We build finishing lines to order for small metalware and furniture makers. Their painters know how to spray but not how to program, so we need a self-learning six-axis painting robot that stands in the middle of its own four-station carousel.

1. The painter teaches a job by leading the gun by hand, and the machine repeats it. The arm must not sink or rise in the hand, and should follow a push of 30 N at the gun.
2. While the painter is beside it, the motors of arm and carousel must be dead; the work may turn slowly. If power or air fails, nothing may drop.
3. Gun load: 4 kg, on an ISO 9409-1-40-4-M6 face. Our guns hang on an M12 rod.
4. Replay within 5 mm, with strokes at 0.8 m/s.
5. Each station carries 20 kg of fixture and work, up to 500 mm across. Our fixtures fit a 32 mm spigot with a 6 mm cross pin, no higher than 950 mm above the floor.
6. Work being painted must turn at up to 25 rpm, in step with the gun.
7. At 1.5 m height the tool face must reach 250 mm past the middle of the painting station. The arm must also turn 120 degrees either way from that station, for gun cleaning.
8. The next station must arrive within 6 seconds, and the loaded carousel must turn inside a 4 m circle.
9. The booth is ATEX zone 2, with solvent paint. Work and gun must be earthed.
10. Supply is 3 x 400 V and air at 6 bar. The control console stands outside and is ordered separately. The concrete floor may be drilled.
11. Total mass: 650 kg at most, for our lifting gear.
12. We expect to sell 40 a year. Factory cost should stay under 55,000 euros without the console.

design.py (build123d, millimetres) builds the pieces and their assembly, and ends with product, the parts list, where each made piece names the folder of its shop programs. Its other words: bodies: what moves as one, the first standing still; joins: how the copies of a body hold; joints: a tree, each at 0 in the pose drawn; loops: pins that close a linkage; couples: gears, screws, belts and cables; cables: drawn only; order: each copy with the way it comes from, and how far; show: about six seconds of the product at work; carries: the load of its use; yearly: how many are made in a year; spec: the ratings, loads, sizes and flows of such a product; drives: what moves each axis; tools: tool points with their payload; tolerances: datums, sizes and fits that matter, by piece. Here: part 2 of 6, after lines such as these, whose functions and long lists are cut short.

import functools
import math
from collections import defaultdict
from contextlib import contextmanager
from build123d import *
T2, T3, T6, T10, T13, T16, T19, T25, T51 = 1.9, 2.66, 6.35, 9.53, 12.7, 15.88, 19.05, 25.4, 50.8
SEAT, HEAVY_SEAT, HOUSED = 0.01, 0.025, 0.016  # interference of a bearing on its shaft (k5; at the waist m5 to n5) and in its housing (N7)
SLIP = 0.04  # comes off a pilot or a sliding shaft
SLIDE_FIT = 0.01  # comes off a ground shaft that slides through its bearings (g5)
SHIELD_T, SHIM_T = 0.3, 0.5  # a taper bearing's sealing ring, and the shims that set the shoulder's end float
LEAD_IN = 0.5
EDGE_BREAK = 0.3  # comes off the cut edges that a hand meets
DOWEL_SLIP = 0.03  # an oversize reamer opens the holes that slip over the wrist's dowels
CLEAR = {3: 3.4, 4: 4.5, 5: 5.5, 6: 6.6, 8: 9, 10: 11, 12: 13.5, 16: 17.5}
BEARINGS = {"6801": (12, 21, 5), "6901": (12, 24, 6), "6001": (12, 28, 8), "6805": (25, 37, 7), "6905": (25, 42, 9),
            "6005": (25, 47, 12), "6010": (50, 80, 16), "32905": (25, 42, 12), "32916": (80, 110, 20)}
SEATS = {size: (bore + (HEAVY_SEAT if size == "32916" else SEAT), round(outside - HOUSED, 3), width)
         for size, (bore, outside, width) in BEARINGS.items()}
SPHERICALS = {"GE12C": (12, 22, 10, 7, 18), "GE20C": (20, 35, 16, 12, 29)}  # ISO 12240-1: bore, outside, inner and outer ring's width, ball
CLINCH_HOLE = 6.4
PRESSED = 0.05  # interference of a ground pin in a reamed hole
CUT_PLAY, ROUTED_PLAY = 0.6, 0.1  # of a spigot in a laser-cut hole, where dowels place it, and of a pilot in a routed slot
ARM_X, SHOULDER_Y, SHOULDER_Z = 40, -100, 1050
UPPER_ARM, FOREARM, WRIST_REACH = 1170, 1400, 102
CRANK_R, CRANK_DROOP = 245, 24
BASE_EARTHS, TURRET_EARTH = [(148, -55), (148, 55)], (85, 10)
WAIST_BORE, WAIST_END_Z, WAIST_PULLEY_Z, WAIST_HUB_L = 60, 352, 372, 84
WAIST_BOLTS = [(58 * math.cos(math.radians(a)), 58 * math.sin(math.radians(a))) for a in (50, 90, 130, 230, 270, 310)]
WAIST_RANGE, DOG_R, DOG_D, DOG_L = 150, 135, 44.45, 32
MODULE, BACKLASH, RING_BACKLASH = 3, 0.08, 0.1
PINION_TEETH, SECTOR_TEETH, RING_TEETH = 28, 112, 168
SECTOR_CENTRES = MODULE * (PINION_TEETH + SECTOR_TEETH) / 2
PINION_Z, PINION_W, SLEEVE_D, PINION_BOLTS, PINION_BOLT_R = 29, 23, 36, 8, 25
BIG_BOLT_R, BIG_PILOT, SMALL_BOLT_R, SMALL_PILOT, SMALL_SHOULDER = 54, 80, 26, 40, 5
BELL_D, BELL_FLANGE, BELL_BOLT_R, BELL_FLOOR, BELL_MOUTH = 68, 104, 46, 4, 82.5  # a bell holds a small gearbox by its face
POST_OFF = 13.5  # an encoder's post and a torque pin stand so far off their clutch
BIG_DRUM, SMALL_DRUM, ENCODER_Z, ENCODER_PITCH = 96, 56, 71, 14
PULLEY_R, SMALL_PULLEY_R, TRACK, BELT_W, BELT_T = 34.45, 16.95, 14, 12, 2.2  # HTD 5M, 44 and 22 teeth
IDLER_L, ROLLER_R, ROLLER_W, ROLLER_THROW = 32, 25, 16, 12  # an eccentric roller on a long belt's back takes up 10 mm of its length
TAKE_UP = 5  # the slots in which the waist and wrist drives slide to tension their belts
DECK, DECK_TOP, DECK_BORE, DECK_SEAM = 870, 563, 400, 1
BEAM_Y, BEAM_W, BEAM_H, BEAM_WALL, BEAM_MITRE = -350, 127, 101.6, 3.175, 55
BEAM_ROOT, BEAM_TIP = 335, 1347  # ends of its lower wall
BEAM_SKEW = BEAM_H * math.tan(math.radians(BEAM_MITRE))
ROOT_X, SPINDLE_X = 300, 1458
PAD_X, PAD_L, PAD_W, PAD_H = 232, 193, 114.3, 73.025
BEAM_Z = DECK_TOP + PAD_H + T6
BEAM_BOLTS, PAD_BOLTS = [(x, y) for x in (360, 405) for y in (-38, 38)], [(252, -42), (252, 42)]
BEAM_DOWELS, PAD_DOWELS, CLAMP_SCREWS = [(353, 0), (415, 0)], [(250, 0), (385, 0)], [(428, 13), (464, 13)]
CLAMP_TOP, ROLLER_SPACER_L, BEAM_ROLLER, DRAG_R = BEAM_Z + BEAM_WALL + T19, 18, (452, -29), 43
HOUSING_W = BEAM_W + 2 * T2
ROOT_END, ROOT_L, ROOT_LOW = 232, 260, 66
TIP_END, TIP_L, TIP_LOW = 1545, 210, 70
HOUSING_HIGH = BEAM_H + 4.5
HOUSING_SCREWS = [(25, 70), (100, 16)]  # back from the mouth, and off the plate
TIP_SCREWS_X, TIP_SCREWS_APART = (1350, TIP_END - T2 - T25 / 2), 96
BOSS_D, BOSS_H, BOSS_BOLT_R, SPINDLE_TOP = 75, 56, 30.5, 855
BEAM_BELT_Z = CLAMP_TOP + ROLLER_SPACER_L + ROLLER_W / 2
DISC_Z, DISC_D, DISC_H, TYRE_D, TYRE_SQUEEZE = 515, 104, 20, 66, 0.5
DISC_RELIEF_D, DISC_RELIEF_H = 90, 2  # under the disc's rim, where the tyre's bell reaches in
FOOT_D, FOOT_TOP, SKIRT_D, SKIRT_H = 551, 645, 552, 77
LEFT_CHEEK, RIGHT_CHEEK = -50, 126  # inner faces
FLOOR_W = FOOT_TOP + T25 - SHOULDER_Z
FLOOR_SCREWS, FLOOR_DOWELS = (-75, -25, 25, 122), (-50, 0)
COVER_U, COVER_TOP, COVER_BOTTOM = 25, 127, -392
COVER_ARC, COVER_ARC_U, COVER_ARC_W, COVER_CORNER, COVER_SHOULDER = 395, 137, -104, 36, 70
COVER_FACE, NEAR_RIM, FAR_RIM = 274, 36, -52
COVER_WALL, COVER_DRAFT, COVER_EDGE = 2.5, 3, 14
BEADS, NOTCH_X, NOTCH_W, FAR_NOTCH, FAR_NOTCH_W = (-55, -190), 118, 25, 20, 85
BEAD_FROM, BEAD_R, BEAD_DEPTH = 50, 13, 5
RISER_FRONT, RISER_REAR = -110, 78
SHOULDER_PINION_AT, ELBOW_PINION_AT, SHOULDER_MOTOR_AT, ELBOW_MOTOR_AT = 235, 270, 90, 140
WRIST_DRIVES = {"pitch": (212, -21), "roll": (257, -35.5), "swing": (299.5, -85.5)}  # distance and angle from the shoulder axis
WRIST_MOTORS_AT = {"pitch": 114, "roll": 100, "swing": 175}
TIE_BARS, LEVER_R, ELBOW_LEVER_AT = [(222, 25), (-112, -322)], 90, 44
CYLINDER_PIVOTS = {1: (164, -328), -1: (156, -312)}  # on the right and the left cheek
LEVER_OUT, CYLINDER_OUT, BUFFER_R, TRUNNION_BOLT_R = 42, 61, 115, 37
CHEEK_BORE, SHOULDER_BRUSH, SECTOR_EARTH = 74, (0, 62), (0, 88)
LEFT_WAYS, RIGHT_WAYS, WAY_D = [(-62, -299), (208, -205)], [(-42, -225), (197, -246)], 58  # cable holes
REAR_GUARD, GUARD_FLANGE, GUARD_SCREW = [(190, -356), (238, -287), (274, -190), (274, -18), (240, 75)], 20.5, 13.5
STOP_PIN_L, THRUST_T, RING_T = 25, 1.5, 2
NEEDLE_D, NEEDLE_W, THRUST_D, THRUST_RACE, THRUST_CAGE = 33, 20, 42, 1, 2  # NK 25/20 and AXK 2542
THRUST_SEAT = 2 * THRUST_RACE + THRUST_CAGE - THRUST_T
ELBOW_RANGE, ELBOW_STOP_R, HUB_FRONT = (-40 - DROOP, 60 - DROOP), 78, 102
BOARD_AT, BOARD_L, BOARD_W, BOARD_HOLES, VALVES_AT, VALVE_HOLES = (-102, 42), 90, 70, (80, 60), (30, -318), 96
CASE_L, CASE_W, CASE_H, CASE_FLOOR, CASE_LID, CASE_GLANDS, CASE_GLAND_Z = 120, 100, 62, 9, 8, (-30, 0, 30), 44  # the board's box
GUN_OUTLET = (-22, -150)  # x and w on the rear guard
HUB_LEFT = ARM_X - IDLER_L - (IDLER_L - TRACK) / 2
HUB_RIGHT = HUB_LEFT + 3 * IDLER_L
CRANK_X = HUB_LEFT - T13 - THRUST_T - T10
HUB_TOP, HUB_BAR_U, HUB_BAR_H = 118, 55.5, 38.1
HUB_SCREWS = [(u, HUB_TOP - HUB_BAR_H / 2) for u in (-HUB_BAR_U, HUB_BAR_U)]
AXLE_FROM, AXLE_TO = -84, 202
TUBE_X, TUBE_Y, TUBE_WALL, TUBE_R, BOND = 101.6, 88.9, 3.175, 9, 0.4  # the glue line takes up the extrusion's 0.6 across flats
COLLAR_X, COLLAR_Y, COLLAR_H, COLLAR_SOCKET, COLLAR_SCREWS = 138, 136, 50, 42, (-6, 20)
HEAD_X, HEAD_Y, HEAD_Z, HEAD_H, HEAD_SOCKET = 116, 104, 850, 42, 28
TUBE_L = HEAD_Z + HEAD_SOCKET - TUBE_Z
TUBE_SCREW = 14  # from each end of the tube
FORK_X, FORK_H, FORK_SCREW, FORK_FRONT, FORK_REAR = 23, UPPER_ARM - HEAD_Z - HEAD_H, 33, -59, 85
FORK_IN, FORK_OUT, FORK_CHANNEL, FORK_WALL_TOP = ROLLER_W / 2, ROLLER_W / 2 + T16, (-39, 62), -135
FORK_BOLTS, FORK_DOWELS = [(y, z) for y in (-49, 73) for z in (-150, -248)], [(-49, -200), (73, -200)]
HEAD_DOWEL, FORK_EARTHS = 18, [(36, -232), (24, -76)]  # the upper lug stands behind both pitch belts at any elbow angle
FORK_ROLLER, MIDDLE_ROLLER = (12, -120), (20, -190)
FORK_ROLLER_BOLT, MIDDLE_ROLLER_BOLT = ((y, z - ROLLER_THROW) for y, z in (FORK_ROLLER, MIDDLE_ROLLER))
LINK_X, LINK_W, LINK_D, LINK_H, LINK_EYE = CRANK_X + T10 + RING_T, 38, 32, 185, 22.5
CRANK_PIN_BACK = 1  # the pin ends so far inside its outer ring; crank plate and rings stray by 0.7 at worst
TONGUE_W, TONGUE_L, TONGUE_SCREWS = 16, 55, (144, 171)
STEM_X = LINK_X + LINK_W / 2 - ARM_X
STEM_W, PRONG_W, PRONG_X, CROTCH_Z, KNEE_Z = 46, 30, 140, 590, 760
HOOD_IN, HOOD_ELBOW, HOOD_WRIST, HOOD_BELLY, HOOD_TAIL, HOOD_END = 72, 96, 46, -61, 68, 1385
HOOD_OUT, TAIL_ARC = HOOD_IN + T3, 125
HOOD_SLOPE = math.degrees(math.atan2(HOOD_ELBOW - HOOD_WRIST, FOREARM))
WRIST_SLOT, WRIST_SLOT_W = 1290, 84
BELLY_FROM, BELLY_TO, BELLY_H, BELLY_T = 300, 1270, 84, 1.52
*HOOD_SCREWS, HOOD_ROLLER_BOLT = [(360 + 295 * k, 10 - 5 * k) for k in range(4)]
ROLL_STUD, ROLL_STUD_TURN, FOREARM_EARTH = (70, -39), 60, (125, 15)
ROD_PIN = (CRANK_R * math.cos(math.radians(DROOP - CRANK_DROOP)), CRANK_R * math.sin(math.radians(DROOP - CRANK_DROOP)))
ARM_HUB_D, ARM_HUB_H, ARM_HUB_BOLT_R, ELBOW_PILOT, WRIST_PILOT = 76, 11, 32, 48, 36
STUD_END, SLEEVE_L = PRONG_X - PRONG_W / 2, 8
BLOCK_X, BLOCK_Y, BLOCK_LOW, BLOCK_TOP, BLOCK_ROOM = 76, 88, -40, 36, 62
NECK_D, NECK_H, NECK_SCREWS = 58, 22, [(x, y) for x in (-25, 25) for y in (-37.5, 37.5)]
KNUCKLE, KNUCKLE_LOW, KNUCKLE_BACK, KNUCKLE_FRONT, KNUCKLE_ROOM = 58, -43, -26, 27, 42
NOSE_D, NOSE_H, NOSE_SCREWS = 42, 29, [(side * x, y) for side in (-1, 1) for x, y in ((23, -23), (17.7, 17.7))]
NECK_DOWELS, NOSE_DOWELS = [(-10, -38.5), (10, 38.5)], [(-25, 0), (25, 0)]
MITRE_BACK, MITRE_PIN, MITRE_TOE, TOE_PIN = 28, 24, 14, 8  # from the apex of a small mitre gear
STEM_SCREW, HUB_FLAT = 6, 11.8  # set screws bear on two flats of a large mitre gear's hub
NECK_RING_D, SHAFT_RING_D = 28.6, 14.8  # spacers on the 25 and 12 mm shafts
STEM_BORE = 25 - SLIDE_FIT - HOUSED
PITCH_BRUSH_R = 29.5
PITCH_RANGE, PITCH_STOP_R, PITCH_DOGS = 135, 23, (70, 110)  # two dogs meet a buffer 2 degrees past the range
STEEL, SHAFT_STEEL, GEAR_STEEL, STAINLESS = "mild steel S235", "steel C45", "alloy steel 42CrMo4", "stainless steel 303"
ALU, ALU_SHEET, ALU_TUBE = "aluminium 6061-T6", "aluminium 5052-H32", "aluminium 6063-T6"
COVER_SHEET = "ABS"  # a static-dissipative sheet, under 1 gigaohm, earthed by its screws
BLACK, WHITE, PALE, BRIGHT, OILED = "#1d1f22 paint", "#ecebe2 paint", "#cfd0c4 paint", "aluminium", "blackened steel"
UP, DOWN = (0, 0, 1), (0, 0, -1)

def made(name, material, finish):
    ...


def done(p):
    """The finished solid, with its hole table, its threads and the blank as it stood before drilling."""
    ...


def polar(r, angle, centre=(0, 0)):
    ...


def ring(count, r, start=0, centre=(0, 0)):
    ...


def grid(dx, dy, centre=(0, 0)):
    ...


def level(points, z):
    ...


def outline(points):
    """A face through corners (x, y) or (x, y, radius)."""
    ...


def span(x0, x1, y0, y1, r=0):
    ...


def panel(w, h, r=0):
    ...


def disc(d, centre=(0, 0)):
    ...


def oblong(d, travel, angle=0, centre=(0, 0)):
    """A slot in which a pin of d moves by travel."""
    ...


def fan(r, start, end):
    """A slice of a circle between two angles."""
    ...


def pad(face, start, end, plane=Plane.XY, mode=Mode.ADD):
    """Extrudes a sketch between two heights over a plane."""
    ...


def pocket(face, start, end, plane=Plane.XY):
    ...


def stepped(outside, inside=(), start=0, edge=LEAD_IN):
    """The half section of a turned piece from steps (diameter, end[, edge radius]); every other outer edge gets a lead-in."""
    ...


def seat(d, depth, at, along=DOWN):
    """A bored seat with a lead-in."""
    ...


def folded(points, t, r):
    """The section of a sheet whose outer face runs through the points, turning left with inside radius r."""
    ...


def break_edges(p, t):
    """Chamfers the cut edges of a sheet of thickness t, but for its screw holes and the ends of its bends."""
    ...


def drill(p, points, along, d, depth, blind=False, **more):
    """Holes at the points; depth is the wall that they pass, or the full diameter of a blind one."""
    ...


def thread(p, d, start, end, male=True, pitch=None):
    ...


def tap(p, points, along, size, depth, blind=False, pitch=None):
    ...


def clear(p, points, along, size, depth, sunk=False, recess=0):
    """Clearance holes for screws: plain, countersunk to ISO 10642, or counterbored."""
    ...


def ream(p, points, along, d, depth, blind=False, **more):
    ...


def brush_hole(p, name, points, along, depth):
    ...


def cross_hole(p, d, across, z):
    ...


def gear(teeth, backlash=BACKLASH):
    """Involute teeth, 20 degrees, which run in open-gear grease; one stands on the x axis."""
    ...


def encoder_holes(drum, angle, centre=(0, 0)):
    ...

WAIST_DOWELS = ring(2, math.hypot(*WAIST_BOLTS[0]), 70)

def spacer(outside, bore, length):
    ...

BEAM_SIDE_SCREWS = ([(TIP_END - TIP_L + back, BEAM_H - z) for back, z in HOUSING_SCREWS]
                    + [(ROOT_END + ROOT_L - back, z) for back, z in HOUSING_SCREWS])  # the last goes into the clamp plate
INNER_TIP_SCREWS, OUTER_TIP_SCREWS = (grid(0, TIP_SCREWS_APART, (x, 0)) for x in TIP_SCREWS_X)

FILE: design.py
@made("Beam", ALU_TUBE, BRIGHT)
def make_beam():
    length = BEAM_TIP - BEAM_ROOT
    with BuildPart() as p:
        tube = panel(BEAM_W, BEAM_H) - panel(BEAM_W - 2 * BEAM_WALL, BEAM_H - 2 * BEAM_WALL)
        pad(Pos(0, BEAM_H / 2) * tube, 0, length + BEAM_SKEW, Plane.YZ)
        pad(outline([(0, 0), (length, 0), (length + BEAM_SKEW, BEAM_H), (BEAM_SKEW, BEAM_H)]), -BEAM_W, BEAM_W, Plane.XZ, Mode.INTERSECT)
        spindle = (SPINDLE_X - BEAM_ROOT, 0)
        drill(p, [(x - BEAM_ROOT, y, 0) for x, y in BEAM_BOLTS], UP, CLEAR[10], BEAM_WALL)
        ream(p, [(x - BEAM_ROOT, y, 0) for x, y in BEAM_DOWELS], UP, 8, BEAM_WALL)
        clear(p, [(x - BEAM_ROOT, y, BEAM_H) for x, y in INNER_TIP_SCREWS], DOWN, 8, BEAM_WALL)
        drill(p, level([spindle], BEAM_H), DOWN, 36, BEAM_WALL)
        drill(p, level(ring(4, BOSS_BOLT_R, 45, spindle), BEAM_H), DOWN, 7.5, BEAM_WALL)
        for side in (-1, 1):
            drill(p, [(x - BEAM_ROOT, side * BEAM_W / 2, z) for x, z in BEAM_SIDE_SCREWS], (0, -side, 0), CLINCH_HOLE, BEAM_WALL)
            clear(p, [(x - BEAM_ROOT, side * BEAM_W / 2, z) for x, z in CLAMP_SCREWS], (0, -side, 0), 5, BEAM_WALL, sunk=True)
    return done(p)


def wedge_housing(length, low):
    """A folded hood that rises from its shut end at x = 0 to the beam."""
    half, bend = HOUSING_W / 2, 2 * T2
    slope = Vector(length, 0, HOUSING_HIGH - low)
    roof = Plane((0, 0, low), x_dir=(0, 1, 0), z_dir=slope)
    eave = Vector(length, 0, HOUSING_HIGH) - roof.y_dir * bend
    with BuildPart() as p:
        pad(folded([(length, HOUSING_HIGH), (0, low), (0, 0)], T2, T2), -half + bend, half - bend, Plane.XZ)
        pad(span(-half + T2 + 0.5, half - T2 - 0.5, 0, low - bend - 1), 0, T2, Plane.YZ)
        pad(folded([(half, -bend - 1), (half, 0), (-half, 0), (-half, -bend - 1)], T2, T2), bend + 1, slope.length, roof)
        for y in (-half, half - T2):
            pad(outline([(0, 0), (eave.X + 1, 0), (eave.X + 1, eave.Z - 0.5), (0, low - bend - 0.7)]), y, y + T2, Plane.XZ)
        for side in (-1, 1):
            clear(p, [(length - back, side * half, z) for back, z in HOUSING_SCREWS], (0, -side, 0), 5, T2)
    return done(p)


@made("Root housing", STEEL, BLACK)
def make_root_housing():
    return wedge_housing(ROOT_L, ROOT_LOW)


@made("Tip housing", STEEL, BLACK)
def make_tip_housing():
    return wedge_housing(TIP_L, TIP_LOW)


@made("Tip plate", STEEL, BLACK)
def make_tip_plate():
    with BuildPart() as p:
        pad(span(TIP_END - TIP_L - SPINDLE_X, TIP_END - SPINDLE_X, -HOUSING_W / 2 - 1, HOUSING_W / 2 + 1, 3) - disc(36), 0, T6)
        clear(p, level(ring(4, BOSS_BOLT_R, 45), T6), DOWN, 6, T6)
        clear(p, [(x - SPINDLE_X, y, T6) for x, y in INNER_TIP_SCREWS + OUTER_TIP_SCREWS], DOWN, 8, T6)
    return done(p)


@made("Tip bar", STEEL, BLACK)
def make_tip_bar():
    with BuildPart() as p:  # inside the tip housing's end, for the plate's outer screws
        pad(panel(T25, BEAM_W - 8), 0, T10)
        tap(p, level(grid(0, TIP_SCREWS_APART), T10), DOWN, 8, T10)
    return done(p)


@made("Spindle boss", ALU, BLACK)
def make_spindle_boss():
    _, outer, width = SEATS["6005"]
    with BuildPart() as p:
        revolve(stepped([(BOSS_D, BOSS_H)], [(outer, width + 1), (41, BOSS_H - width), (outer, BOSS_H)]))
        tap(p, level(ring(4, BOSS_BOLT_R, 45), 0), UP, 6, 14, blind=True)
        brush_hole(p, "Earth brush", [(-BOSS_D / 2, 0, BOSS_H / 2)], (1, 0, 0), 18)
    return done(p)


BOSS_TOP = BEAM_Z + BEAM_H + T6 + BOSS_H


@made("Spindle", STAINLESS, "stainless steel")
def make_spindle():
    pulley, top = BEAM_BELT_Z - BOSS_TOP, SPINDLE_TOP - BOSS_TOP
    with BuildPart() as p:  # the fixture sits on the 32 mm spigot, with a cross pin
        revolve(stepped([(25 - SLIP, -BOSS_H), (25 + SEAT, 0), (31, 2), (66, 10), (32 - SLIP, top)], start=pulley - 9))
        cross_hole(p, 5, 25, pulley)
        cross_hole(p, 6, 32, top - 22)
    return done(p)


@made("Root shaft", SHAFT_STEEL, OILED)
def make_root_shaft():
    pulley = BEAM_BELT_Z - DISC_Z
    with BuildPart() as p:
        revolve(stepped([(25 - SLIP, DISC_H), (31, DECK_TOP + 1 - DISC_Z), (25 + SEAT, DECK_TOP + PAD_H - DISC_Z), (25 - SLIP, pulley + 9)]))
        cross_hole(p, 5, 25, DISC_H / 2)
        cross_hole(p, 5, 25, pulley)
    return done(p)


@made("Root spacer", ALU, BRIGHT)
def make_root_spacer():
    return spacer(31, 25.2, BEAM_BELT_Z - TRACK / 2 - DECK_TOP - PAD_H)


@made("Friction disc", SHAFT_STEEL, OILED)
def make_friction_disc():
    with BuildPart() as p:  # the station's tyre turns it
        revolve(stepped([(DISC_RELIEF_D, DISC_RELIEF_H), (DISC_D, DISC_H)], [(25, DISC_H)]))
        for side in (-1, 1):
            drill(p, [(side * DISC_D / 2, 0, DISC_H / 2)], (-side, 0, 0), 5, DISC_D / 2 - 10)
        drill(p, [(0, 27, DISC_H)], DOWN, 12, DISC_H)  # the home mark
    return done(p)


# ======== Turret

@made("Turret foot", ALU, WHITE)
def make_turret_foot():
    with BuildPart() as p:
        pad(disc(FOOT_D) - disc(WAIST_BORE + 4), 0, T19)
        clear(p, level(WAIST_BOLTS, T19), DOWN, 12, T19)
        ream(p, level(WAIST_DOWELS, T19), DOWN, 10, T19)
        tap(p, [(0, -DOG_R, 0)], UP, 12, T19)
        for x, y in ring(6, 1, 25):
            tap(p, [(x * FOOT_D / 2, y * FOOT_D / 2, T19 / 2)], (-x, -y, 0), 5, 12, blind=True)
    return done(p)


SKIRT_ARC = 359.8


@made("Turret skirt", ALU_SHEET, WHITE)
def make_turret_skirt():
    r = SKIRT_D / 2 + T2
    with BuildPart() as p:  # runs 5 mm over the deck, as a labyrinth against paint mist
        revolve(Plane.YZ * span(r - T2, r, 0, SKIRT_H, EDGE_BREAK), Axis.Z, SKIRT_ARC)
        for x, y in ring(6, 1, 25):
            clear(p, [(x * r, y * r, SKIRT_H - T19 / 2)], (-x, -y, 0), 5, T2 + 1)
    return done(p)


@made("Turret riser", STEEL, BLACK)
def make_turret_riser():
    with BuildPart() as p:
        pad(span(LEFT_CHEEK + 1, NOTCH_X - 4, RISER_FRONT, RISER_REAR, 12) - disc(WAIST_BORE + 4), 0, T25)
        clear(p, level(WAIST_BOLTS, T25), DOWN, 12, T25)
        ream(p, level(WAIST_DOWELS, T25), DOWN, 10, T25)
    return done(p)


def floor_plan(stock=0):
    left, right = LEFT_CHEEK - stock, RIGHT_CHEEK + stock
    return outline([(left, -190), (right, -190), (right, 36 - 0.75 * stock), (70, RISER_REAR), (left, RISER_REAR)])


@made("Turret floor", STEEL, BLACK)
def make_turret_floor():
    with BuildPart() as p:
        pad(floor_plan() - disc(WAIST_BORE + 4), 0, T25)
        clear(p, level(WAIST_BOLTS, T25), DOWN, 12, T25)
        ream(p, level(WAIST_DOWELS, T25), DOWN, 10, T25)
        tap(p, level([TURRET_EARTH], T25), DOWN, 6, 11, blind=True)
        for x, way in ((LEFT_CHEEK, 1), (RIGHT_CHEEK, -1)):
            tap(p, [(x, u + SHOULDER_Y, T25 / 2) for u in FLOOR_SCREWS], (way, 0, 0), 10, 14, blind=True)
            ream(p, [(x, u + SHOULDER_Y, T25 / 2) for u in FLOOR_DOWELS], (way, 0, 0), 8, 12, blind=True)
    return done(p)


def cover_profile(inset=0):
    """The covers seen from the side, about their middle and the shoulder's height."""
    left, right = (disc(2 * (COVER_ARC - inset), (side * COVER_ARC_U, COVER_ARC_W)).rotate(Axis((side * COVER_ARC_U, COVER_ARC_W, 0), UP), 90)
                   for side in (-1, 1))
    face = (left & right & span(-COVER_ARC, COVER_ARC, COVER_BOTTOM + inset, COVER_TOP - inset)).face()
    face = face.fillet_2d(COVER_SHOULDER - inset, face.vertices().group_by(Axis.Y)[-1])
    return face.fillet_2d(COVER_CORNER - inset, face.vertices().group_by(Axis.Y)[0])


def cover_screws(depth):
    """Heads and outward directions of a cover's screws, so far from its rim: two on top, one behind, one low in front."""
    lean, inset = math.radians(COVER_DRAFT), depth * math.tan(math.radians(COVER_DRAFT))
    spots = [((u, COVER_TOP - inset), 90) for u in (-20, 110)]
    spots += [(polar(COVER_ARC - inset, a, (side * COVER_ARC_U, COVER_ARC_W)), a) for side, a in ((-1, -12), (1, 221))]
    return [(Vector(*at, depth), Vector(*polar(math.cos(lean), a), math.sin(lean))) for at, a in spots]


GUARD_FACETS = [(Vector(a), Vector(b)) for a, b in zip(REAR_GUARD, REAR_GUARD[1:])]
REAR_GUARD_SCREWS = [tuple((a + b) / 2 + Vector(UP).cross(b - a).normalized() * GUARD_SCREW)[:2] for a, b in GUARD_FACETS]


def bell_turn(axis):
    """A wrist drive's bell stands as near to its belt's direction as its motor allows."""
    return WRIST_MOTORS_AT[axis] - 45 * round((WRIST_MOTORS_AT[axis] - WRIST_DRIVES[axis][1]) / 45)


def wrist_slots(axis):
    """For a wrist drive's bell and its four screws, along the belt."""
    at, angle = polar(*WRIST_DRIVES[axis]), WRIST_DRIVES[axis][1]
    return [oblong(BELL_D + ROUTED_PLAY, TAKE_UP, angle, at)] + [oblong(7, TAKE_UP, angle, c) for c in ring(4, BELL_BOLT_R, bell_turn(axis) + 45, at)]


def cheek(side):
    """A turret cheek, inner face on z = 0; side is 1 for the right one and -1 for the left."""
    rim = RIGHT_CHEEK - NEAR_RIM if side > 0 else FAR_RIM - LEFT_CHEEK
    pinion_at, motor_at = (SHOULDER_PINION_AT, SHOULDER_MOTOR_AT) if side > 0 else (ELBOW_PINION_AT, ELBOW_MOTOR_AT)
    wrist = ("roll", "swing") if side > 0 else ("pitch",)
    pinion, inward, outward, outer = polar(SECTOR_CENTRES, pinion_at), (0, 0, -side), (0, 0, side), side * T19
    low, high = sorted((0, outer))
    with BuildPart() as p:
        inset = COVER_WALL + (rim + T19) * math.tan(math.radians(COVER_DRAFT)) + 0.1
        lands = [cover_profile(inset) & disc(40, (head.X, head.Y)) for head, _ in cover_screws(rim)]  # elsewhere the cover stands clear
        pad(Pos(COVER_U, 0) * (cover_profile(inset + 1.2) + lands) & span(-400, 400, FLOOR_W, 400), low, high)
        for at, d in [((0, 0), CHEEK_BORE)] + [(at, WAY_D) for at in (RIGHT_WAYS if side > 0 else LEFT_WAYS)]:
            pocket(disc(d, at), low, high)
        seat(*SEATS["6010"][1:], (0, 0, 0), outward)
        for opening in [disc(BIG_PILOT, pinion)] + [slot for axis in wrist for slot in wrist_slots(axis)]:
            pocket(opening, low, high)
        tap(p, level(ring(4, BIG_BOLT_R, motor_at + 45, pinion), 0), outward, 8, T19)
        ream(p, level([polar(BUFFER_R, pinion_at)], outer), inward, 20, T19)
        tap(p, level(encoder_holes(BIG_DRUM, motor_at + 180, pinion), 0), outward, 5, 11, blind=True)
        ream(p, level([polar(BIG_DRUM / 2 + POST_OFF, motor_at + 90, pinion)], 0), outward, 10, T19)
        for distance, angle in map(WRIST_DRIVES.get, wrist):
            ream(p, level([polar(SMALL_DRUM / 2 + POST_OFF, angle - 90, polar(distance, angle))], 0), outward, 10, T19)
            tap(p, level(encoder_holes(SMALL_DRUM, angle + 90, polar(distance, angle)), 0), outward, 5, 11, blind=True)
        clear(p, level([(u, FLOOR_W + T25 / 2) for u in FLOOR_SCREWS] + TIE_BARS, 0), outward, 10, T19)
        clear(p, level([CYLINDER_PIVOTS[side]], 0), outward, 12, T19)
        ream(p, [(u, FLOOR_W + T25 / 2, 0) for u in FLOOR_DOWELS], outward, 8, T19)
        for head, way in cover_screws(rim + T19 / 2):
            mouth = head - way * COVER_WALL
            tap(p, [(mouth.X + COVER_U, mouth.Y, side * (mouth.Z - rim))], (-way.X, -way.Y, -side * way.Z), 5, 12, blind=True)
        if side < 0:
            tap(p, level(grid(0, CASE_W + 14, BOARD_AT), outer), inward, 5, 11, blind=True)
            tap(p, level(grid(VALVE_HOLES, 0, VALVES_AT), outer), inward, 5, 11, blind=True)
            clear(p, level(REAR_GUARD_SCREWS, outer), inward, 5, T19)
        else:
            brush_hole(p, "Earth brush", level([SHOULDER_BRUSH], outer), inward, T19)
    return done(p)


@made("Right cheek", ALU, BLACK)
def make_right_cheek():
    return cheek(1)


@made("Left cheek", ALU, WHITE)
def make_left_cheek():
    return cheek(-1)


@made("Rear guard", STEEL, WHITE)
def make_rear_guard():
    relief = 2 * T3 + 1
    with BuildPart() as p:  # shuts the gap between the covers behind the belts
        pad(folded(REAR_GUARD, T3, T3), relief, NEAR_RIM - 2 - LEFT_CHEEK)
        for start, end in GUARD_FACETS:
            across = Plane(start, (end - start).cross(Vector(UP)), start - end)
            pad(folded([(-GUARD_FLANGE, 0), (0, 0), (0, relief)], T3, T3), 8 - (end - start).length, -8, across)
        drill(p, level(REAR_GUARD_SCREWS, 0), UP, CLINCH_HOLE, T3)
        drill(p, [(REAR_GUARD[2][0], GUN_OUTLET[1], GUN_OUTLET[0] - LEFT_CHEEK)], (-1, 0, 0), 12.5, T3)
        break_edges(p, T3)
    return done(p)


@made("Stop pin", GEAR_STEEL, OILED)
def make_stop_pin():
    with BuildPart() as p:
        revolve(stepped([(27, 0), (20 + PRESSED, T19), (20 - SLIP, T19 + STOP_PIN_L)], start=-4))
    return done(p)


def tapped_bar(d, length, size, depth):
    with BuildPart() as p:
        revolve(stepped([(d, length)]))
        tap(p, [(0, 0, 0)], UP, size, depth, blind=True)
        tap(p, [(0, 0, length)], DOWN, size, depth, blind=True)
    return done(p)


@made("Tie bar", STEEL, OILED)
def make_tie_bar():
    return tapped_bar(25.4, RIGHT_CHEEK - LEFT_CHEEK, 10, 20)


@made("Cylinder boss", SHAFT_STEEL, OILED)
def make_cylinder_boss():
    with BuildPart() as p:
        revolve(stepped([(40, CYLINDER_OUT - T19)]))
        tap(p, [(0, 0, 0)], UP, 12, CYLINDER_OUT - T19)
    return done(p)


def cover_body(depth, wall, side):
    """A cover's outside, or with wall the room in it, from the rim on z = 0; side is the way that its rear lies along x."""
    with BuildPart() as p:
        extrude(cover_profile(wall), depth - wall, dir=UP, taper=COVER_DRAFT)
        fillet(p.edges().group_by(Axis.Z)[-1], COVER_EDGE - wall)
        for w in BEADS:
            along, r = Plane((side * BEAD_FROM, w, depth + BEAD_R - BEAD_DEPTH), (side, 0, 0), (0, -side, 0)), BEAD_R + wall
            revolve(along * (fan(r, 90, 180) + span(0, COVER_ARC, 0, r)), Axis(along.origin, along.x_dir), mode=Mode.SUBTRACT)
    return p.part


def near_notches():
    """Openings in the near cover's rim, for the arm above and the riser below."""
    middle = SHOULDER_Y + COVER_U
    return [span(-300, 300, NOTCH_W, 200), span(RISER_FRONT - middle - 4, RISER_REAR - middle + 24, -450, FLOOR_W + 70)]


@made("Near cover", COVER_SHEET, "#f1f0e8 plastic")
def make_near_cover():
    depth = COVER_FACE - NEAR_RIM
    with BuildPart() as p:
        add(cover_body(depth, 0, 1))
        add(cover_body(depth, COVER_WALL, 1), mode=Mode.SUBTRACT)
        for notch in near_notches():
            pocket(notch, 0, NOTCH_X - NEAR_RIM)
        for head, way in cover_screws(RIGHT_CHEEK - NEAR_RIM + T19 / 2):
            drill(p, [head + way], -way, 6, COVER_WALL + 2)
    return done(p)


def far_notch():
    return span(60, 300, FAR_NOTCH_W, 200)


@made("Far cover", COVER_SHEET, "#f1f0e8 plastic")
def make_far_cover():
    depth = COVER_FACE + FAR_RIM
    with BuildPart() as p:
        add(cover_body(depth, 0, -1))
        add(cover_body(depth, COVER_WALL, -1), mode=Mode.SUBTRACT)
        pocket(far_notch(), 0, FAR_NOTCH)
        for head, way in cover_screws(FAR_RIM - LEFT_CHEEK + T19 / 2):
            at = head + way
            drill(p, [(-at.X, at.Y, at.Z)], (way.X, -way.Y, -way.Z), 6, COVER_WALL + 2)
    return done(p)


@made("Junction board", "FR4", "green plastic")
def make_junction_board():
    with BuildPart() as p:
        pad(panel(BOARD_L, BOARD_W), 0, 1.6)
        drill(p, level(grid(*BOARD_HOLES), 1.6), DOWN, 3.2, 1.6)
    return done(p)


# ======== Shoulder

def pinion_blank(bore):
    with BuildPart() as p:
        revolve(stepped([(MODULE * (PINION_TEETH + 2), PINION_W)], [(bore, PINION_W)], edge=0))
        seat(bore, 1, (0, 0, 0), UP)
        seat(bore, 1, (0, 0, PINION_W))
    return p.part


@made("Pinion", GEAR_STEEL, OILED)
def make_pinion():
    with BuildPart() as p:
        add(pinion_blank(SLEEVE_D))
        pad(gear(PINION_TEETH), 0, PINION_W, mode=Mode.INTERSECT)
        clear(p, level(ring(PINION_BOLTS, PINION_BOLT_R), 0), UP, 6, PINION_W, recess=7)
    return done(p)


TRUNNION_DOWELS = ring(2, TRUNNION_BOLT_R, 90)


def hub_plan():
    return disc(150) + outline([(-75, 0), (75, 0), (75, HUB_TOP, 4), (-75, HUB_TOP, 4)])


def stop_window(r, start, end):
    return fan(r + 14, start, end) - disc(2 * (r - 14)) + [disc(28, polar(r, a)) for a in (start, end)]


def sector_plan(rim, start, end):
    """A sector that turns from start to end past its pinion; the sleeved stop pin runs in its window."""
    return (rim & fan(200, start - 4, end + 4)) + fan(143, start - 15, end + 15) + disc(104) - stop_window(BUFFER_R, start, end)


def shoulder_sector_plan(rim):
    return sector_plan(rim, SHOULDER_PINION_AT - 47, SHOULDER_PINION_AT + 47) + hub_plan()

def elbow_sector_plan(rim):
    return sector_plan(rim, ELBOW_PINION_AT - 47, ELBOW_PINION_AT + 69)


@made("Shoulder sector", GEAR_STEEL, OILED)
def make_shoulder_sector():
    with BuildPart() as p:
        pad(shoulder_sector_plan(gear(SECTOR_TEETH)), 0, T19)
        ream(p, [(0, 0, 0)], UP, 25, T19)
        clear(p, level(ring(6, TRUNNION_BOLT_R), 0), UP, 8, T19, sunk=True)
        ream(p, level(TRUNNION_DOWELS, 0), UP, 8, T19)
        clear(p, level(HUB_SCREWS, T19), DOWN, 12, T19, sunk=True)
        tap(p, level([SECTOR_EARTH], 0), UP, 6, 11, blind=True)
    return done(p)


@made("Elbow sector", GEAR_STEEL, OILED)
def make_elbow_sector():
    with BuildPart() as p:
        pad(elbow_sector_plan(gear(SECTOR_TEETH)), 0, T13)
        seat(48, T13, (0, 0, 0), UP)
        clear(p, level(ring(6, TRUNNION_BOLT_R), 0), UP, 8, T13)
        ream(p, level(TRUNNION_DOWELS, T13), DOWN, 8, T13)
    return done(p)


@made("Crank", GEAR_STEEL, BLACK)
def make_crank():
    with BuildPart() as p:
        arm = disc(104) + outline([(0, -34), (CRANK_R, -20), (CRANK_R, 20), (0, 34)]) + disc(40, (CRANK_R, 0))
        relief = disc(MODULE * (PINION_TEETH + 3), polar(SECTOR_CENTRES, ELBOW_PINION_AT - 50))  # clears the pinion with the buffer crushed
        pad(Rot(0, 0, 180 + CRANK_DROOP) * arm - relief - disc(48 + CUT_PLAY), 0, T10)
        drill(p, level(ring(6, TRUNNION_BOLT_R), T10), DOWN, CLEAR[8], T10, countersink=2.24 * 8 + 2 * LEAD_IN)
        ream(p, level(TRUNNION_DOWELS, T10), DOWN, 8, T10)
        ream(p, level([polar(CRANK_R, 180 + CRANK_DROOP)], 0), UP, 20, T10)
        ream(p, level([polar(ELBOW_STOP_R, 180 + CRANK_DROOP)], T10), DOWN, 16, T10)
    return done(p)


@made("Crank pin", GEAR_STEEL, OILED)
def make_crank_pin():
    end = T10 + LINK_W + 2 * RING_T - CRANK_PIN_BACK  # it stands back, so that its screw clamps the inner rings
    with BuildPart() as p:
        revolve(stepped([(27, 0), (20 + PRESSED, T10), (20 - SLIDE_FIT, end)], start=-4))
        tap(p, [(0, 0, end)], DOWN, 6, 12, blind=True)
    return done(p)


CRANK_RING_L = RING_T + (LINK_W - SPHERICALS["GE20C"][2]) / 2


@made("Crank ring", STAINLESS, "stainless steel")
def make_crank_ring():
    return spacer(23.5, 20.2, CRANK_RING_L)


@made("Elbow stop pin", GEAR_STEEL, OILED)
def make_elbow_stop_pin():
    return turned([(16 + PRESSED, T10), (16 - SLIP, T10 + THRUST_T + T13)])


def trunnion(gap, pilot, bore, deep, lever_at):
    """A stub shaft: its flange on a sector at z = 0, its seat in the cheek from z = gap, its end in the balancer's lever."""
    end = gap + CYLINDER_OUT - 0.5
    steps = [(48 - SLIP, 0)] * bool(pilot) + [(96, gap - 1.5), (56, gap - SHIM_T), (SEATS["6010"][0], gap + T19 - 2), (48, gap + LEVER_OUT), (40 - SLIP, end)]
    with BuildPart() as p:
        revolve(stepped(steps, [(bore, deep), (0, end)] if deep else [(bore, end)], start=-pilot))
        tap(p, level(ring(6, TRUNNION_BOLT_R), 0), UP, 8, gap - 1.5)
        ream(p, level(TRUNNION_DOWELS, 0), UP, 8, gap - 1.5)
        drill(p, [(*polar(20, lever_at + 90), gap + LEVER_OUT + T19 / 2)], (*polar(-1, lever_at + 90), 0), 8, 40)
    return done(p)


SHOULDER_LEVER_AT = math.degrees(math.atan2(*CYLINDER_PIVOTS[1][::-1]))


@made("Shoulder trunnion", GEAR_STEEL, OILED)
def make_shoulder_trunnion():
    return trunnion(RIGHT_CHEEK - HUB_RIGHT - T19, 0, 25, None, SHOULDER_LEVER_AT)


@made("Crank trunnion", GEAR_STEEL, OILED)
def make_crank_trunnion():
    return trunnion(CRANK_X - T13 - LEFT_CHEEK, T13 + T10, NEEDLE_D - HOUSED, CRANK_X - T13 - AXLE_FROM + 1, 180 - ELBOW_LEVER_AT)


@made("Shoulder shaft", "case-hardening steel 16MnCr5", "steel")
def make_shoulder_shaft():
    length = AXLE_TO - AXLE_FROM
    # The crank's needles run on its left end, and the balancer lever's cross pin holds its right end
    # With the arm propped and both balancers emptied it is drawn out to the right by its thread, which frees idlers and short belts while cheeks and crank stay on
    with BuildPart() as p:
        revolve(stepped([(25 - SLIDE_FIT, length)]))
        tap(p, [(0, 0, length)], DOWN, 8, 12, blind=True)
        cross_hole(p, 8, 25, RIGHT_CHEEK + LEVER_OUT + T19 / 2 - AXLE_FROM)
    return done(p)


@made("Needle spacer", STEEL, OILED)
def make_needle_spacer():
    return spacer(NEEDLE_D - 0.2, 27, CRANK_X + T10 - AXLE_FROM + 1 - 2 * NEEDLE_W)


@made("Balancer lever", STEEL, BLACK)
def make_balancer_lever():
    with BuildPart() as p:
        pad(disc(68) + outline([(0, -30), (LEVER_R, -17), (LEVER_R, 17), (0, 30)]) + disc(34, (LEVER_R, 0)), 0, T19)
        seat(40, T19, (0, 0, 0), UP)
        tap(p, [(LEVER_R, 0, 0)], UP, 12, T19)
        drill(p, [(0, 34, T19 / 2)], (0, -1, 0), 8, 68)
    return done(p)


@made("Hub plate", ALU, BLACK)
def make_hub_plate():
    start, end = (180 + CRANK_DROOP + angle + past for angle, past in zip(ELBOW_RANGE, (-1, 1)))
    with BuildPart() as p:  # the crank's sleeved pin runs in its window, and ends the elbow's travel
        pad(hub_plan() + (disc(290) & span(-HUB_FRONT, 0, 0, HUB_TOP)) + fan(HUB_FRONT, 180, 270) - stop_window(ELBOW_STOP_R, start, end), 0, T13)
        seat(THRUST_D + 0.5, THRUST_SEAT, (0, 0, 0), UP)
        ream(p, [(0, 0, T13)], DOWN, 25, T13)
        clear(p, level(HUB_SCREWS, 0), UP, 12, T13, sunk=True)
    return done(p)


@made("Hub bar", ALU, BLACK)
def make_hub_bar():
    length = HUB_RIGHT - HUB_LEFT
    with BuildPart() as p:
        pad(panel(T25, HUB_BAR_H), 0, length, Plane.YZ)
        tap(p, [(0, 0, 0)], (1, 0, 0), 12, 21, blind=True)
        tap(p, [(length, 0, 0)], (-1, 0, 0), 12, 21, blind=True)
        tap(p, [(ARM_X + x - HUB_LEFT, 0, HUB_BAR_H / 2) for x in COLLAR_SCREWS], DOWN, 8, 18, blind=True)
    return done(p)


# ======== Upper arm and push rod

TUBE_SCREWS = grid(36, TUBE_L - 2 * TUBE_SCREW, (0, TUBE_L / 2))
FORK_FEET, FORK_SEAT = grid(FORK_IN + FORK_OUT, 2 * FORK_SCREW), FORK_OUT - FORK_X + SEATS["32905"][2] + 2 * SHIELD_T
HEAD_DOWELS = [(side * (FORK_IN + FORK_OUT) / 2, side * HEAD_DOWEL) for side in (-1, 1)]  # alone, they bear the waist's peak torque with 130 MPa


def tube_socket():
    return panel(TUBE_X + 2 * BOND, TUBE_Y + 2 * BOND, TUBE_R)


def belt_window():
    return panel(92, 82, TUBE_R)


def belt_slots():
    return [Pos(x, 0) * panel(15, 84, 4.2) for x in (-IDLER_L, 0, IDLER_L)]


@made("Arm foot", ALU, BLACK)
def make_arm_foot():
    with BuildPart() as p:
        pad(panel(COLLAR_X, COLLAR_Y, 4), 0, COLLAR_H)
        pocket(tube_socket(), COLLAR_H - COLLAR_SOCKET, COLLAR_H)
        pocket(belt_window(), 0, COLLAR_H)
        clear(p, [(x, y, COLLAR_H) for x in COLLAR_SCREWS for y in (-HUB_BAR_U, HUB_BAR_U)], DOWN, 8, COLLAR_H, recess=15)
        for side in (-1, 1):
            clear(p, [(side * COLLAR_X / 2, y, COLLAR_H - COLLAR_SOCKET + TUBE_SCREW) for y in (-18, 18)], (-side, 0, 0), 5,
                  (COLLAR_X - TUBE_X) / 2, recess=(COLLAR_X - HEAD_X) / 2)
    return done(p)


@made("Upper arm", ALU_TUBE, BLACK)
def make_upper_arm():
    with BuildPart() as p:
        pad(panel(TUBE_X, TUBE_Y, TUBE_R) - panel(TUBE_X - 2 * TUBE_WALL, TUBE_Y - 2 * TUBE_WALL, TUBE_R - TUBE_WALL), 0, TUBE_L)
        for side in (-1, 1):
            drill(p, [(side * TUBE_X / 2, y, z) for y, z in TUBE_SCREWS], (-side, 0, 0), CLINCH_HOLE, TUBE_WALL)
    return done(p)


@made("Arm head", ALU, BLACK)
def make_arm_head():
    with BuildPart() as p:
        pad(panel(HEAD_X, HEAD_Y, 8), 0, HEAD_H)
        pocket(tube_socket(), 0, HEAD_SOCKET)
        for slot in belt_slots():
            pocket(slot, 0, HEAD_H)
        clear(p, level(FORK_FEET, HEAD_H), DOWN, 8, HEAD_H - HEAD_SOCKET)
        ream(p, level(HEAD_DOWELS, HEAD_H), DOWN, 10, HEAD_H - HEAD_SOCKET)
        for side in (-1, 1):
            clear(p, [(side * HEAD_X / 2, y, HEAD_SOCKET - TUBE_SCREW) for y in (-18, 18)], (-side, 0, 0), 5, (HEAD_X - TUBE_X) / 2)
    return done(p)


def fork_plan():
    step = 16 - FORK_H
    return disc(60) + outline([(-30, 0), (-30, -60, 20), (FORK_FRONT, -125, 10), (FORK_FRONT, -FORK_H), (44, -FORK_H), (44, step, 8.2),
                               (FORK_REAR, step, 3), (FORK_REAR, -90, 10), (30, -72, 10), (30, 0)])


def key_window():
    """A hexagon key turns the middle tensioner through it."""
    return oblong(14, 22, 0, (MIDDLE_ROLLER[0], MIDDLE_ROLLER[1] + 5))


def fork_half(side):
    """A half of the elbow fork, 1 near and -1 far; the far one's two walls close a box round the middle belt."""
    face, inward, thick = side * FORK_OUT, (0, 0, -side), T16 if side > 0 else FORK_IN + FORK_OUT
    with BuildPart() as p:
        pad(fork_plan() - disc(36), *sorted((side * FORK_IN, face)))
        if side < 0:
            for front, rear in ((FORK_FRONT - 1, FORK_CHANNEL[0]), (FORK_CHANNEL[1], FORK_REAR + 1)):
                pad(fork_plan() & span(front, rear, -FORK_H - 1, FORK_WALL_TOP), -FORK_IN, FORK_IN)
            pocket(key_window(), face, -FORK_IN)
        seat(SEATS["32905"][1], FORK_SEAT, (0, 0, face), inward)
        (tap if side > 0 else clear)(p, level(FORK_BOLTS, face), inward, 8, thick)
        ream(p, level(FORK_DOWELS, face), inward, 8, thick)
        tap(p, level([FORK_ROLLER_BOLT], face), inward, 6, T16)
        if side > 0:
            tap(p, level([MIDDLE_ROLLER_BOLT], face), inward, 6, T16)
        else:
            clear(p, level([MIDDLE_ROLLER_BOLT], face), inward, 6, T16, sunk=True)
            tap(p, level(FORK_EARTHS, face), inward, 6, T16)
        tap(p, [(y, -FORK_H, x) for x, y in FORK_FEET if x * side > 0], (0, 1, 0), 8, 18, blind=True)
        ream(p, [(y, -FORK_H, x) for x, y in HEAD_DOWELS if x * side > 0], (0, 1, 0), 10, 16, blind=True)
    return done(p)


@made("Near fork", ALU, BLACK)
def make_near_fork():
    return fork_half(1)


@made("Far fork", ALU, BRIGHT)
def make_far_fork():
    return fork_half(-1)


EYE_BALL = RING_T + SPHERICALS["GE12C"][2] / 2  # from a prong's inner face


@made("Push rod", ALU, BLACK)
def make_push_rod():
    _, outside, _, width, _ = SPHERICALS["GE12C"]
    out, inner, top = PRONG_X + PRONG_W / 2, PRONG_X - PRONG_W / 2, UPPER_ARM + 18

    def flank(side, knee):  # the shoulder stands off the link by the cutter's radius
        return [(STEM_X + side * (TONGUE_W - 0.1) / 2, LINK_H - TONGUE_L + 1), (STEM_X + side * (TONGUE_W - 0.1) / 2, LINK_H + 6.5, 6.5),
                (STEM_X + side * STEM_W / 2, LINK_H + 6.5), (STEM_X + side * STEM_W / 2, CROTCH_Z - 75, 150), (side * out, knee - 15, 200),
                (side * out, top, 1), (side * inner, top, 1), (side * inner, knee, 170)]
    with BuildPart() as p:
        pad(outline(flank(1, KNEE_Z + 50) + [(STEM_X, CROTCH_Z - 25, 18)] + flank(-1, KNEE_Z - 15)[::-1]), 0, T25)
        chamfer(p.faces().filter_by(Plane.XY).edges(), EDGE_BREAK)
        for side in (-1, 1):
            eye = [(side * out, UPPER_ARM, T25 / 2)]
            ream(p, eye, (-side, 0, 0), outside - HOUSED, PRONG_W - EYE_BALL + width / 2 - 1.9, blind=True,  # its bearing stops on a shoulder
                 countersink=outside + 2 * LEAD_IN)
            drill(p, eye, (-side, 0, 0), 18, PRONG_W)
        drill(p, [(STEM_X + TONGUE_W / 2, y, T25 / 2) for y in TONGUE_SCREWS], (-1, 0, 0), 8.2, TONGUE_W)
    return done(p)


def link_plan():
    face = (disc(2 * LINK_EYE) + span(-LINK_D / 2, LINK_D / 2, 0, LINK_H)).face()
    return face.fillet_2d(20, [v for v in face.vertices() if 1 < v.Y < LINK_EYE])


def link_slot():
    return span(LINK_H - TONGUE_L - 8, LINK_H + 12, -TONGUE_W / 2, TONGUE_W / 2, 6.6)


LINK_SEAT, LINK_BORE = (SPHERICALS["GE20C"][1] - HOUSED, (LINK_W + SPHERICALS["GE20C"][3]) / 2), 30


@made("Rod link", ALU, BRIGHT)
def make_rod_link():
    with BuildPart() as p:
        pad(link_plan() - disc(LINK_BORE), 0, LINK_W)
        seat(*LINK_SEAT, (0, 0, LINK_W))
        pocket(Pos(0, LINK_W / 2) * link_slot(), -LINK_D, LINK_D, Plane.YZ)
        clear(p, [(0, y, LINK_W) for y in TONGUE_SCREWS], DOWN, 8, (LINK_W - TONGUE_W) / 2, sunk=True)
        tap(p, [(0, y, 0) for y in TONGUE_SCREWS], UP, 8, (LINK_W - TONGUE_W) / 2)
    return done(p)


# ======== Elbow and forearm

OUTER_TRACK = FORK_X + IDLER_L + TRACK / 2
ELBOW_SEAT = (-HOOD_IN - 8, HOOD_IN + 8.5)  # both ends stand back in their bearings, so that the nut on the left slides the cones together


@made("Elbow shaft", GEAR_STEEL, "steel")
def make_elbow_shaft():
    shoulder, end = ELBOW_SEAT
    with BuildPart() as p:  # carries the forearm, and turns to pass the roll drive from the middle belt to the outer one
        revolve(stepped([(20, shoulder), (25 - SLIDE_FIT, end)], start=shoulder - 11))
        thread(p, 20, (0, 0, shoulder - 11), (0, 0, shoulder - 2), pitch=1)
        for z in (0, OUTER_TRACK):
            cross_hole(p, 5, 25, z)
        tap(p, [(0, 0, end)], DOWN, 6, 10, blind=True)
    return done(p)


@made("Elbow ring", ALU, BRIGHT)
def make_elbow_ring():
    return spacer(30, 25.2, HOOD_IN - OUTER_TRACK - TRACK / 2)


@made("Elbow spacer", ALU, BRIGHT)
def make_elbow_spacer():
    return spacer(30, 25.2, HOOD_IN - FORK_X - IDLER_L)


def arm_hub(size, pilot, stop=False):
    """Carries a bearing in the forearm's wall; z = 0 is the wall's inner face."""
    _, outer, width = SEATS[size]
    with BuildPart() as p:
        revolve(stepped([(pilot - 0.2, T3), (ARM_HUB_D, T3 + ARM_HUB_H)], [(outer, width), (round(outer) - 5, T3 + ARM_HUB_H)]))
        clear(p, level(ring(4, ARM_HUB_BOLT_R, 45), T3 + ARM_HUB_H), DOWN, 5, ARM_HUB_H)
        if stop:
            ream(p, [(0, -PITCH_STOP_R, T3 + ARM_HUB_H)], DOWN, 8, ARM_HUB_H)
            clear(p, [(0, PITCH_BRUSH_R, T3 + ARM_HUB_H)], DOWN, 5, ARM_HUB_H)
    return done(p)


@made("Elbow hub", ALU, BLACK)
def make_elbow_hub():
    return arm_hub("6905", ELBOW_PILOT)


@made("Wrist hub", ALU, BLACK)
def make_wrist_hub():
    return arm_hub("6001", WRIST_PILOT)


@made("Wrist stop hub", ALU, BLACK)
def make_wrist_stop_hub():
    return arm_hub("6001", WRIST_PILOT, stop=True)


@made("Forearm", ALU_SHEET, BLACK)
def make_forearm():
    bend, flat = 2 * T3, HOOD_IN - T3
    roof = Pos(0, HOOD_ELBOW) * Rot(0, 0, -HOOD_SLOPE)
    tail = (roof * Pos(0, -HOOD_TAIL)).position
    eave = [tuple((roof * Pos(s, -bend - 0.5)).position)[:2] for s in (0, FOREARM)]
    nose = eave[1][1]
    wall = (outline([eave[0], (-45, -12), (-45, HOOD_BELLY, 20), (FOREARM - 70, HOOD_BELLY, 60), polar(nose, -75, (FOREARM, 0)), (FOREARM, nose)])
            + disc(2 * (HOOD_TAIL - bend - 0.6), (tail.X, tail.Y)) + disc(2 * nose, (FOREARM, 0)))
    wall -= [disc(ELBOW_PILOT), span(-13.5, 13.5, -100, 0), disc(WRIST_PILOT, (FOREARM, 0)), span(FOREARM - 7, FOREARM + 7, -100, 0)]
    with BuildPart() as p:
        channel = folded([(HOOD_OUT, -bend - 1), (HOOD_OUT, 0), (-HOOD_OUT, 0), (-HOOD_OUT, -bend - 1)], T3, T3)
        pad(channel, 3, HOOD_END, Plane(roof * Rot(0, 90, 0)))
        pad(roof * span(0, 3, -T3, 0), -flat, flat)
        pad(roof * Pos(0, -HOOD_TAIL) * (fan(HOOD_TAIL, 90, 90 + TAIL_ARC) - disc(2 * (HOOD_TAIL - T3))), -flat, flat)
        for z in (-HOOD_OUT, HOOD_IN):
            pad(wall, z, z + T3)
        pocket(span(WRIST_SLOT, FOREARM + 50, -WRIST_SLOT_W / 2, WRIST_SLOT_W / 2, 10), -1, bend, Plane(roof * Rot(90, 0, 0)))
        for side in (-1, 1):
            face, way = side * HOOD_OUT, (0, 0, -side)
            clear(p, level(HOOD_SCREWS, face), way, 5, T3)
            clear(p, level([HOOD_ROLLER_BOLT], face), way, 6, T3)
            drill(p, level([ROD_PIN], face), way, 12.2, T3)
            drill(p, level(ring(4, ARM_HUB_BOLT_R, 45) + ring(4, ARM_HUB_BOLT_R, 45, (FOREARM, 0)), face), way, CLINCH_HOLE, T3)
        drill(p, level([ROLL_STUD], -HOOD_OUT), UP, 8.2, T3)
        clear(p, level([FOREARM_EARTH], HOOD_OUT), DOWN, 6, T3)
        brush_hole(p, "Pitch brush", [(FOREARM, PITCH_BRUSH_R, HOOD_OUT)], DOWN, T3)
        break_edges(p, T3)
    return done(p)


@made("Forearm belly", ALU_SHEET, BLACK)
def make_forearm_belly():
    top = HOOD_BELLY + BELLY_H
    with BuildPart() as p:
        channel = folded([(top, HOOD_IN), (HOOD_BELLY, HOOD_IN), (HOOD_BELLY, -HOOD_IN), (top, -HOOD_IN)], BELLY_T, T2)
        pad(channel, BELLY_FROM, BELLY_TO, Plane.YZ)
        pocket(Pos(*HOOD_ROLLER_BOLT) * span(-18, 60, -36, 60, 5), -HOOD_IN, HOOD_IN)  # it comes off past the tensioners
        for side in (-1, 1):
            drill(p, level(HOOD_SCREWS, side * HOOD_IN), (0, 0, -side), CLINCH_HOLE, BELLY_T)
        break_edges(p, BELLY_T)
    return done(p)


@made("Rod tie", ALU, BRIGHT)
def make_rod_tie():
    return tapped_bar(25.4, 2 * HOOD_IN, 12, 26)


ROLLER_BAR_END = IDLER_L + TRACK - ROLLER_W / 2


@made("Roller bar", ALU, BRIGHT)
def make_roller_bar():
    return tapped_bar(T19, 2 * ROLLER_BAR_END, 6, 12)


@made("Roller spacer", ALU, BRIGHT)
def make_roller_spacer():
    return spacer(18, CLEAR[6], ROLLER_SPACER_L)


@made("Rod stud", GEAR_STEEL, "zinc steel")
def make_rod_stud():
    length = STUD_END - HOOD_OUT
    with BuildPart() as p:
        revolve(stepped([(12, 0), (38, 12), (28, length - 1), (SHAFT_RING_D, length)], start=-24))
        thread(p, 12, (0, 0, -24), (0, 0, -T3))
        tap(p, [(0, 0, length)], DOWN, 10, 20, blind=True)
        cross_hole(p, 6, 38, 6)  # for a pin spanner
    return done(p)


@made("Short sleeve", STAINLESS, "stainless steel")
def make_short_sleeve():
    return spacer(SHAFT_RING_D, 12.1, SLEEVE_L)


# ======== Wrist

WRIST_SHAFT_ENDS = (-HOOD_IN - SLEEVE_L - 7.5, HOOD_IN + 28)  # they stand back, so that their screws clamp all rings and spacers


@made("Wrist shaft", GEAR_STEEL, "steel")
def make_wrist_shaft():
    with BuildPart() as p:  # axis 4; it turns to drive the roll
        revolve(stepped([(12 - SLIDE_FIT, WRIST_SHAFT_ENDS[1])], start=WRIST_SHAFT_ENDS[0]))
        for z in (TOE_PIN, OUTER_TRACK):
            cross_hole(p, 4, 12, z)
        for side, end in zip((-1, 1), WRIST_SHAFT_ENDS):
            tap(p, [(0, 0, end)], (0, 0, -side), 6, 12, blind=True)
    return done(p)


@made("Wrist spacer", ALU, BRIGHT)
def make_wrist_spacer():
    return spacer(15.5, 12.1, HOOD_IN - BLOCK_X / 2)


@made("Gear ring", STAINLESS, "stainless steel")
def make_gear_ring():
    return spacer(SHAFT_RING_D, 12.1, RING_T)  # takes a mitre gear's thrust to its bearing


@made("Block spacer", STAINLESS, "stainless steel")
def make_block_spacer():
    return spacer(SHAFT_RING_D, 12.1, BLOCK_X / 2 - BEARINGS["6901"][2] + TOE_PIN - 4)


@made("Swing spacer", STAINLESS, "stainless steel")
def make_swing_spacer():
    return spacer(SHAFT_RING_D, 12.1, SWING_SEATS[1] - SWING_SEATS[0] - BEARINGS["6801"][2])


@made("Stem spacer", STAINLESS, "stainless steel")
def make_stem_spacer():
    return spacer(SHAFT_RING_D, 12.1, STEM_SEATS[1] - STEM_SEATS[0] - BEARINGS["6801"][2])


@made("Neck spacer", STAINLESS, "stainless steel")
def make_neck_spacer():
    return spacer(NECK_RING_D, 25.2, NECK_H - 1 - 2 * BEARINGS["6805"][2])


@made("Nose spacer", STAINLESS, "stainless steel")
def make_nose_spacer():
    return spacer(SHAFT_RING_D, 12.1, NOSE_H - 1 - 2 * BEARINGS["6901"][2])


@made("Neck ring", STAINLESS, "stainless steel")
def make_neck_ring():
    return spacer(NECK_RING_D, 25.2, WRIST_REACH + KNUCKLE_LOW - BLOCK_TOP - NECK_H)


@made("Wrist cap", ALU, BRIGHT)
def make_wrist_cap():
    with BuildPart() as p:
        revolve(stepped([(17, 7), (50, 34)], [(12.1, 20.5), (CLEAR[6], 27), (28, 34)], edge=1))
    return done(p)


def block_plan():
    return outline([(-BLOCK_Y / 2, BLOCK_LOW, 24), (BLOCK_Y / 2, BLOCK_LOW, 24), (BLOCK_Y / 2, BLOCK_TOP), (-BLOCK_Y / 2, BLOCK_TOP)])


def block_room():
    return panel(BLOCK_ROOM, BLOCK_ROOM + 4, 8.2)


@made("Wrist block", ALU, PALE)
def make_wrist_block():
    wall = (BLOCK_X - BLOCK_ROOM) / 2
    with BuildPart() as p:
        pad(block_plan() - disc(20), -BLOCK_X / 2, BLOCK_X / 2, Plane.YZ)
        pocket(block_room(), -BLOCK_ROOM / 2, BLOCK_TOP)
        seat(*SEATS["6901"][1:], (-BLOCK_X / 2, 0, 0), (1, 0, 0))
        seat(*SEATS["6805"][1:], (BLOCK_X / 2, 0, 0), (-1, 0, 0))
        tap(p, level(NECK_SCREWS, BLOCK_TOP), DOWN, 4, 10, blind=True)
        ream(p, level(NECK_DOWELS, BLOCK_TOP), DOWN, 4, 8, blind=True)
        tap(p, [(-BLOCK_X / 2, y, z) for y, z in ring(4, 22, 45)], (1, 0, 0), 5, wall)
    return done(p)


def between_seats(height):
    return (height + 1) / 2


def bearing_lid(plan, plate, boss, height, size, screws, holes, dowels):
    """A lid with a round boss, a bearing seat at each end and a brush between them; two dowels set its gear on the mate's apex."""
    _, outer, width = SEATS[size]
    with BuildPart() as p:
        pad(plan, 0, plate)
        pad(disc(boss), plate, height)
        pocket(disc(round(outer) - 4), 0, height)
        seat(outer, width, (0, 0, height))
        seat(outer, width + 1, (0, 0, 0), UP)
        holes(p, level(screws, 0), UP, 4, plate)
        ream(p, level(dowels, 0), UP, 4 + DOWEL_SLIP, plate)
        brush_hole(p, "Wrist brush", [(-boss / 2, 0, between_seats(height))], (1, 0, 0), (boss - round(outer)) / 2 + 2.5)
    return done(p)


LID_T = 8


@made("Wrist neck", ALU, PALE)
def make_wrist_neck():
    return bearing_lid(panel(BLOCK_X, BLOCK_Y, 2), LID_T, NECK_D, NECK_H, "6805", NECK_SCREWS, clear, NECK_DOWELS)


def arch(d, low, r):
    return outline([(-d / 2, 0), (-d / 2, low, r), (d / 2, low, r), (d / 2, 0)]) + (disc(d) & span(-d, d, 0, d))


@made("Roll nose", ALU, BRIGHT)
def make_roll_nose():
    return bearing_lid(arch(KNUCKLE, -KNUCKLE / 2, 7), LID_T, NOSE_D, NOSE_H, "6901", NOSE_SCREWS, tap, NOSE_DOWELS)


def knuckle_plan():
    return arch(KNUCKLE, KNUCKLE_LOW, 7)


def knuckle_room():
    return arch(KNUCKLE_ROOM, -KNUCKLE_ROOM / 2, 6.6)


@made("Knuckle", ALU, PALE)
def make_knuckle():
    with BuildPart() as p:  # z is the roll axis, y the swing axis
        pad(knuckle_plan(), KNUCKLE_BACK, KNUCKLE_FRONT)
        pocket(knuckle_room(), -KNUCKLE_ROOM / 2, KNUCKLE_FRONT)
        seat(STEM_BORE, -KNUCKLE_LOW - KNUCKLE_ROOM / 2, (0, KNUCKLE_LOW, 0), (0, 1, 0))
        clear(p, level(NOSE_SCREWS, KNUCKLE_FRONT), DOWN, 4, KNUCKLE_FRONT - KNUCKLE_BACK)
        ream(p, level(NOSE_DOWELS, KNUCKLE_FRONT), DOWN, 4, 8, blind=True)
        for side in (-1, 1):
            tap(p, [(side * KNUCKLE / 2, KNUCKLE_LOW + STEM_SCREW, 0)], (-side, 0, 0), 6, 17)
            drill(p, [(side * KNUCKLE / 2, -MITRE_PIN, 0)], (-side, 0, 0), 4.5, 17)  # the way in for the gear's pin
    return done(p)


@made("Roll shaft", GEAR_STEEL, "steel")
def make_roll_shaft():
    with BuildPart() as p:  # runs up through the swing axis
        revolve(stepped([(12 - SLIDE_FIT, WRIST_REACH - MITRE_TOE)], start=MITRE_TOE))
        for z in (MITRE_PIN, WRIST_REACH - MITRE_PIN):
            cross_hole(p, 4, 12, z)
    return done(p)
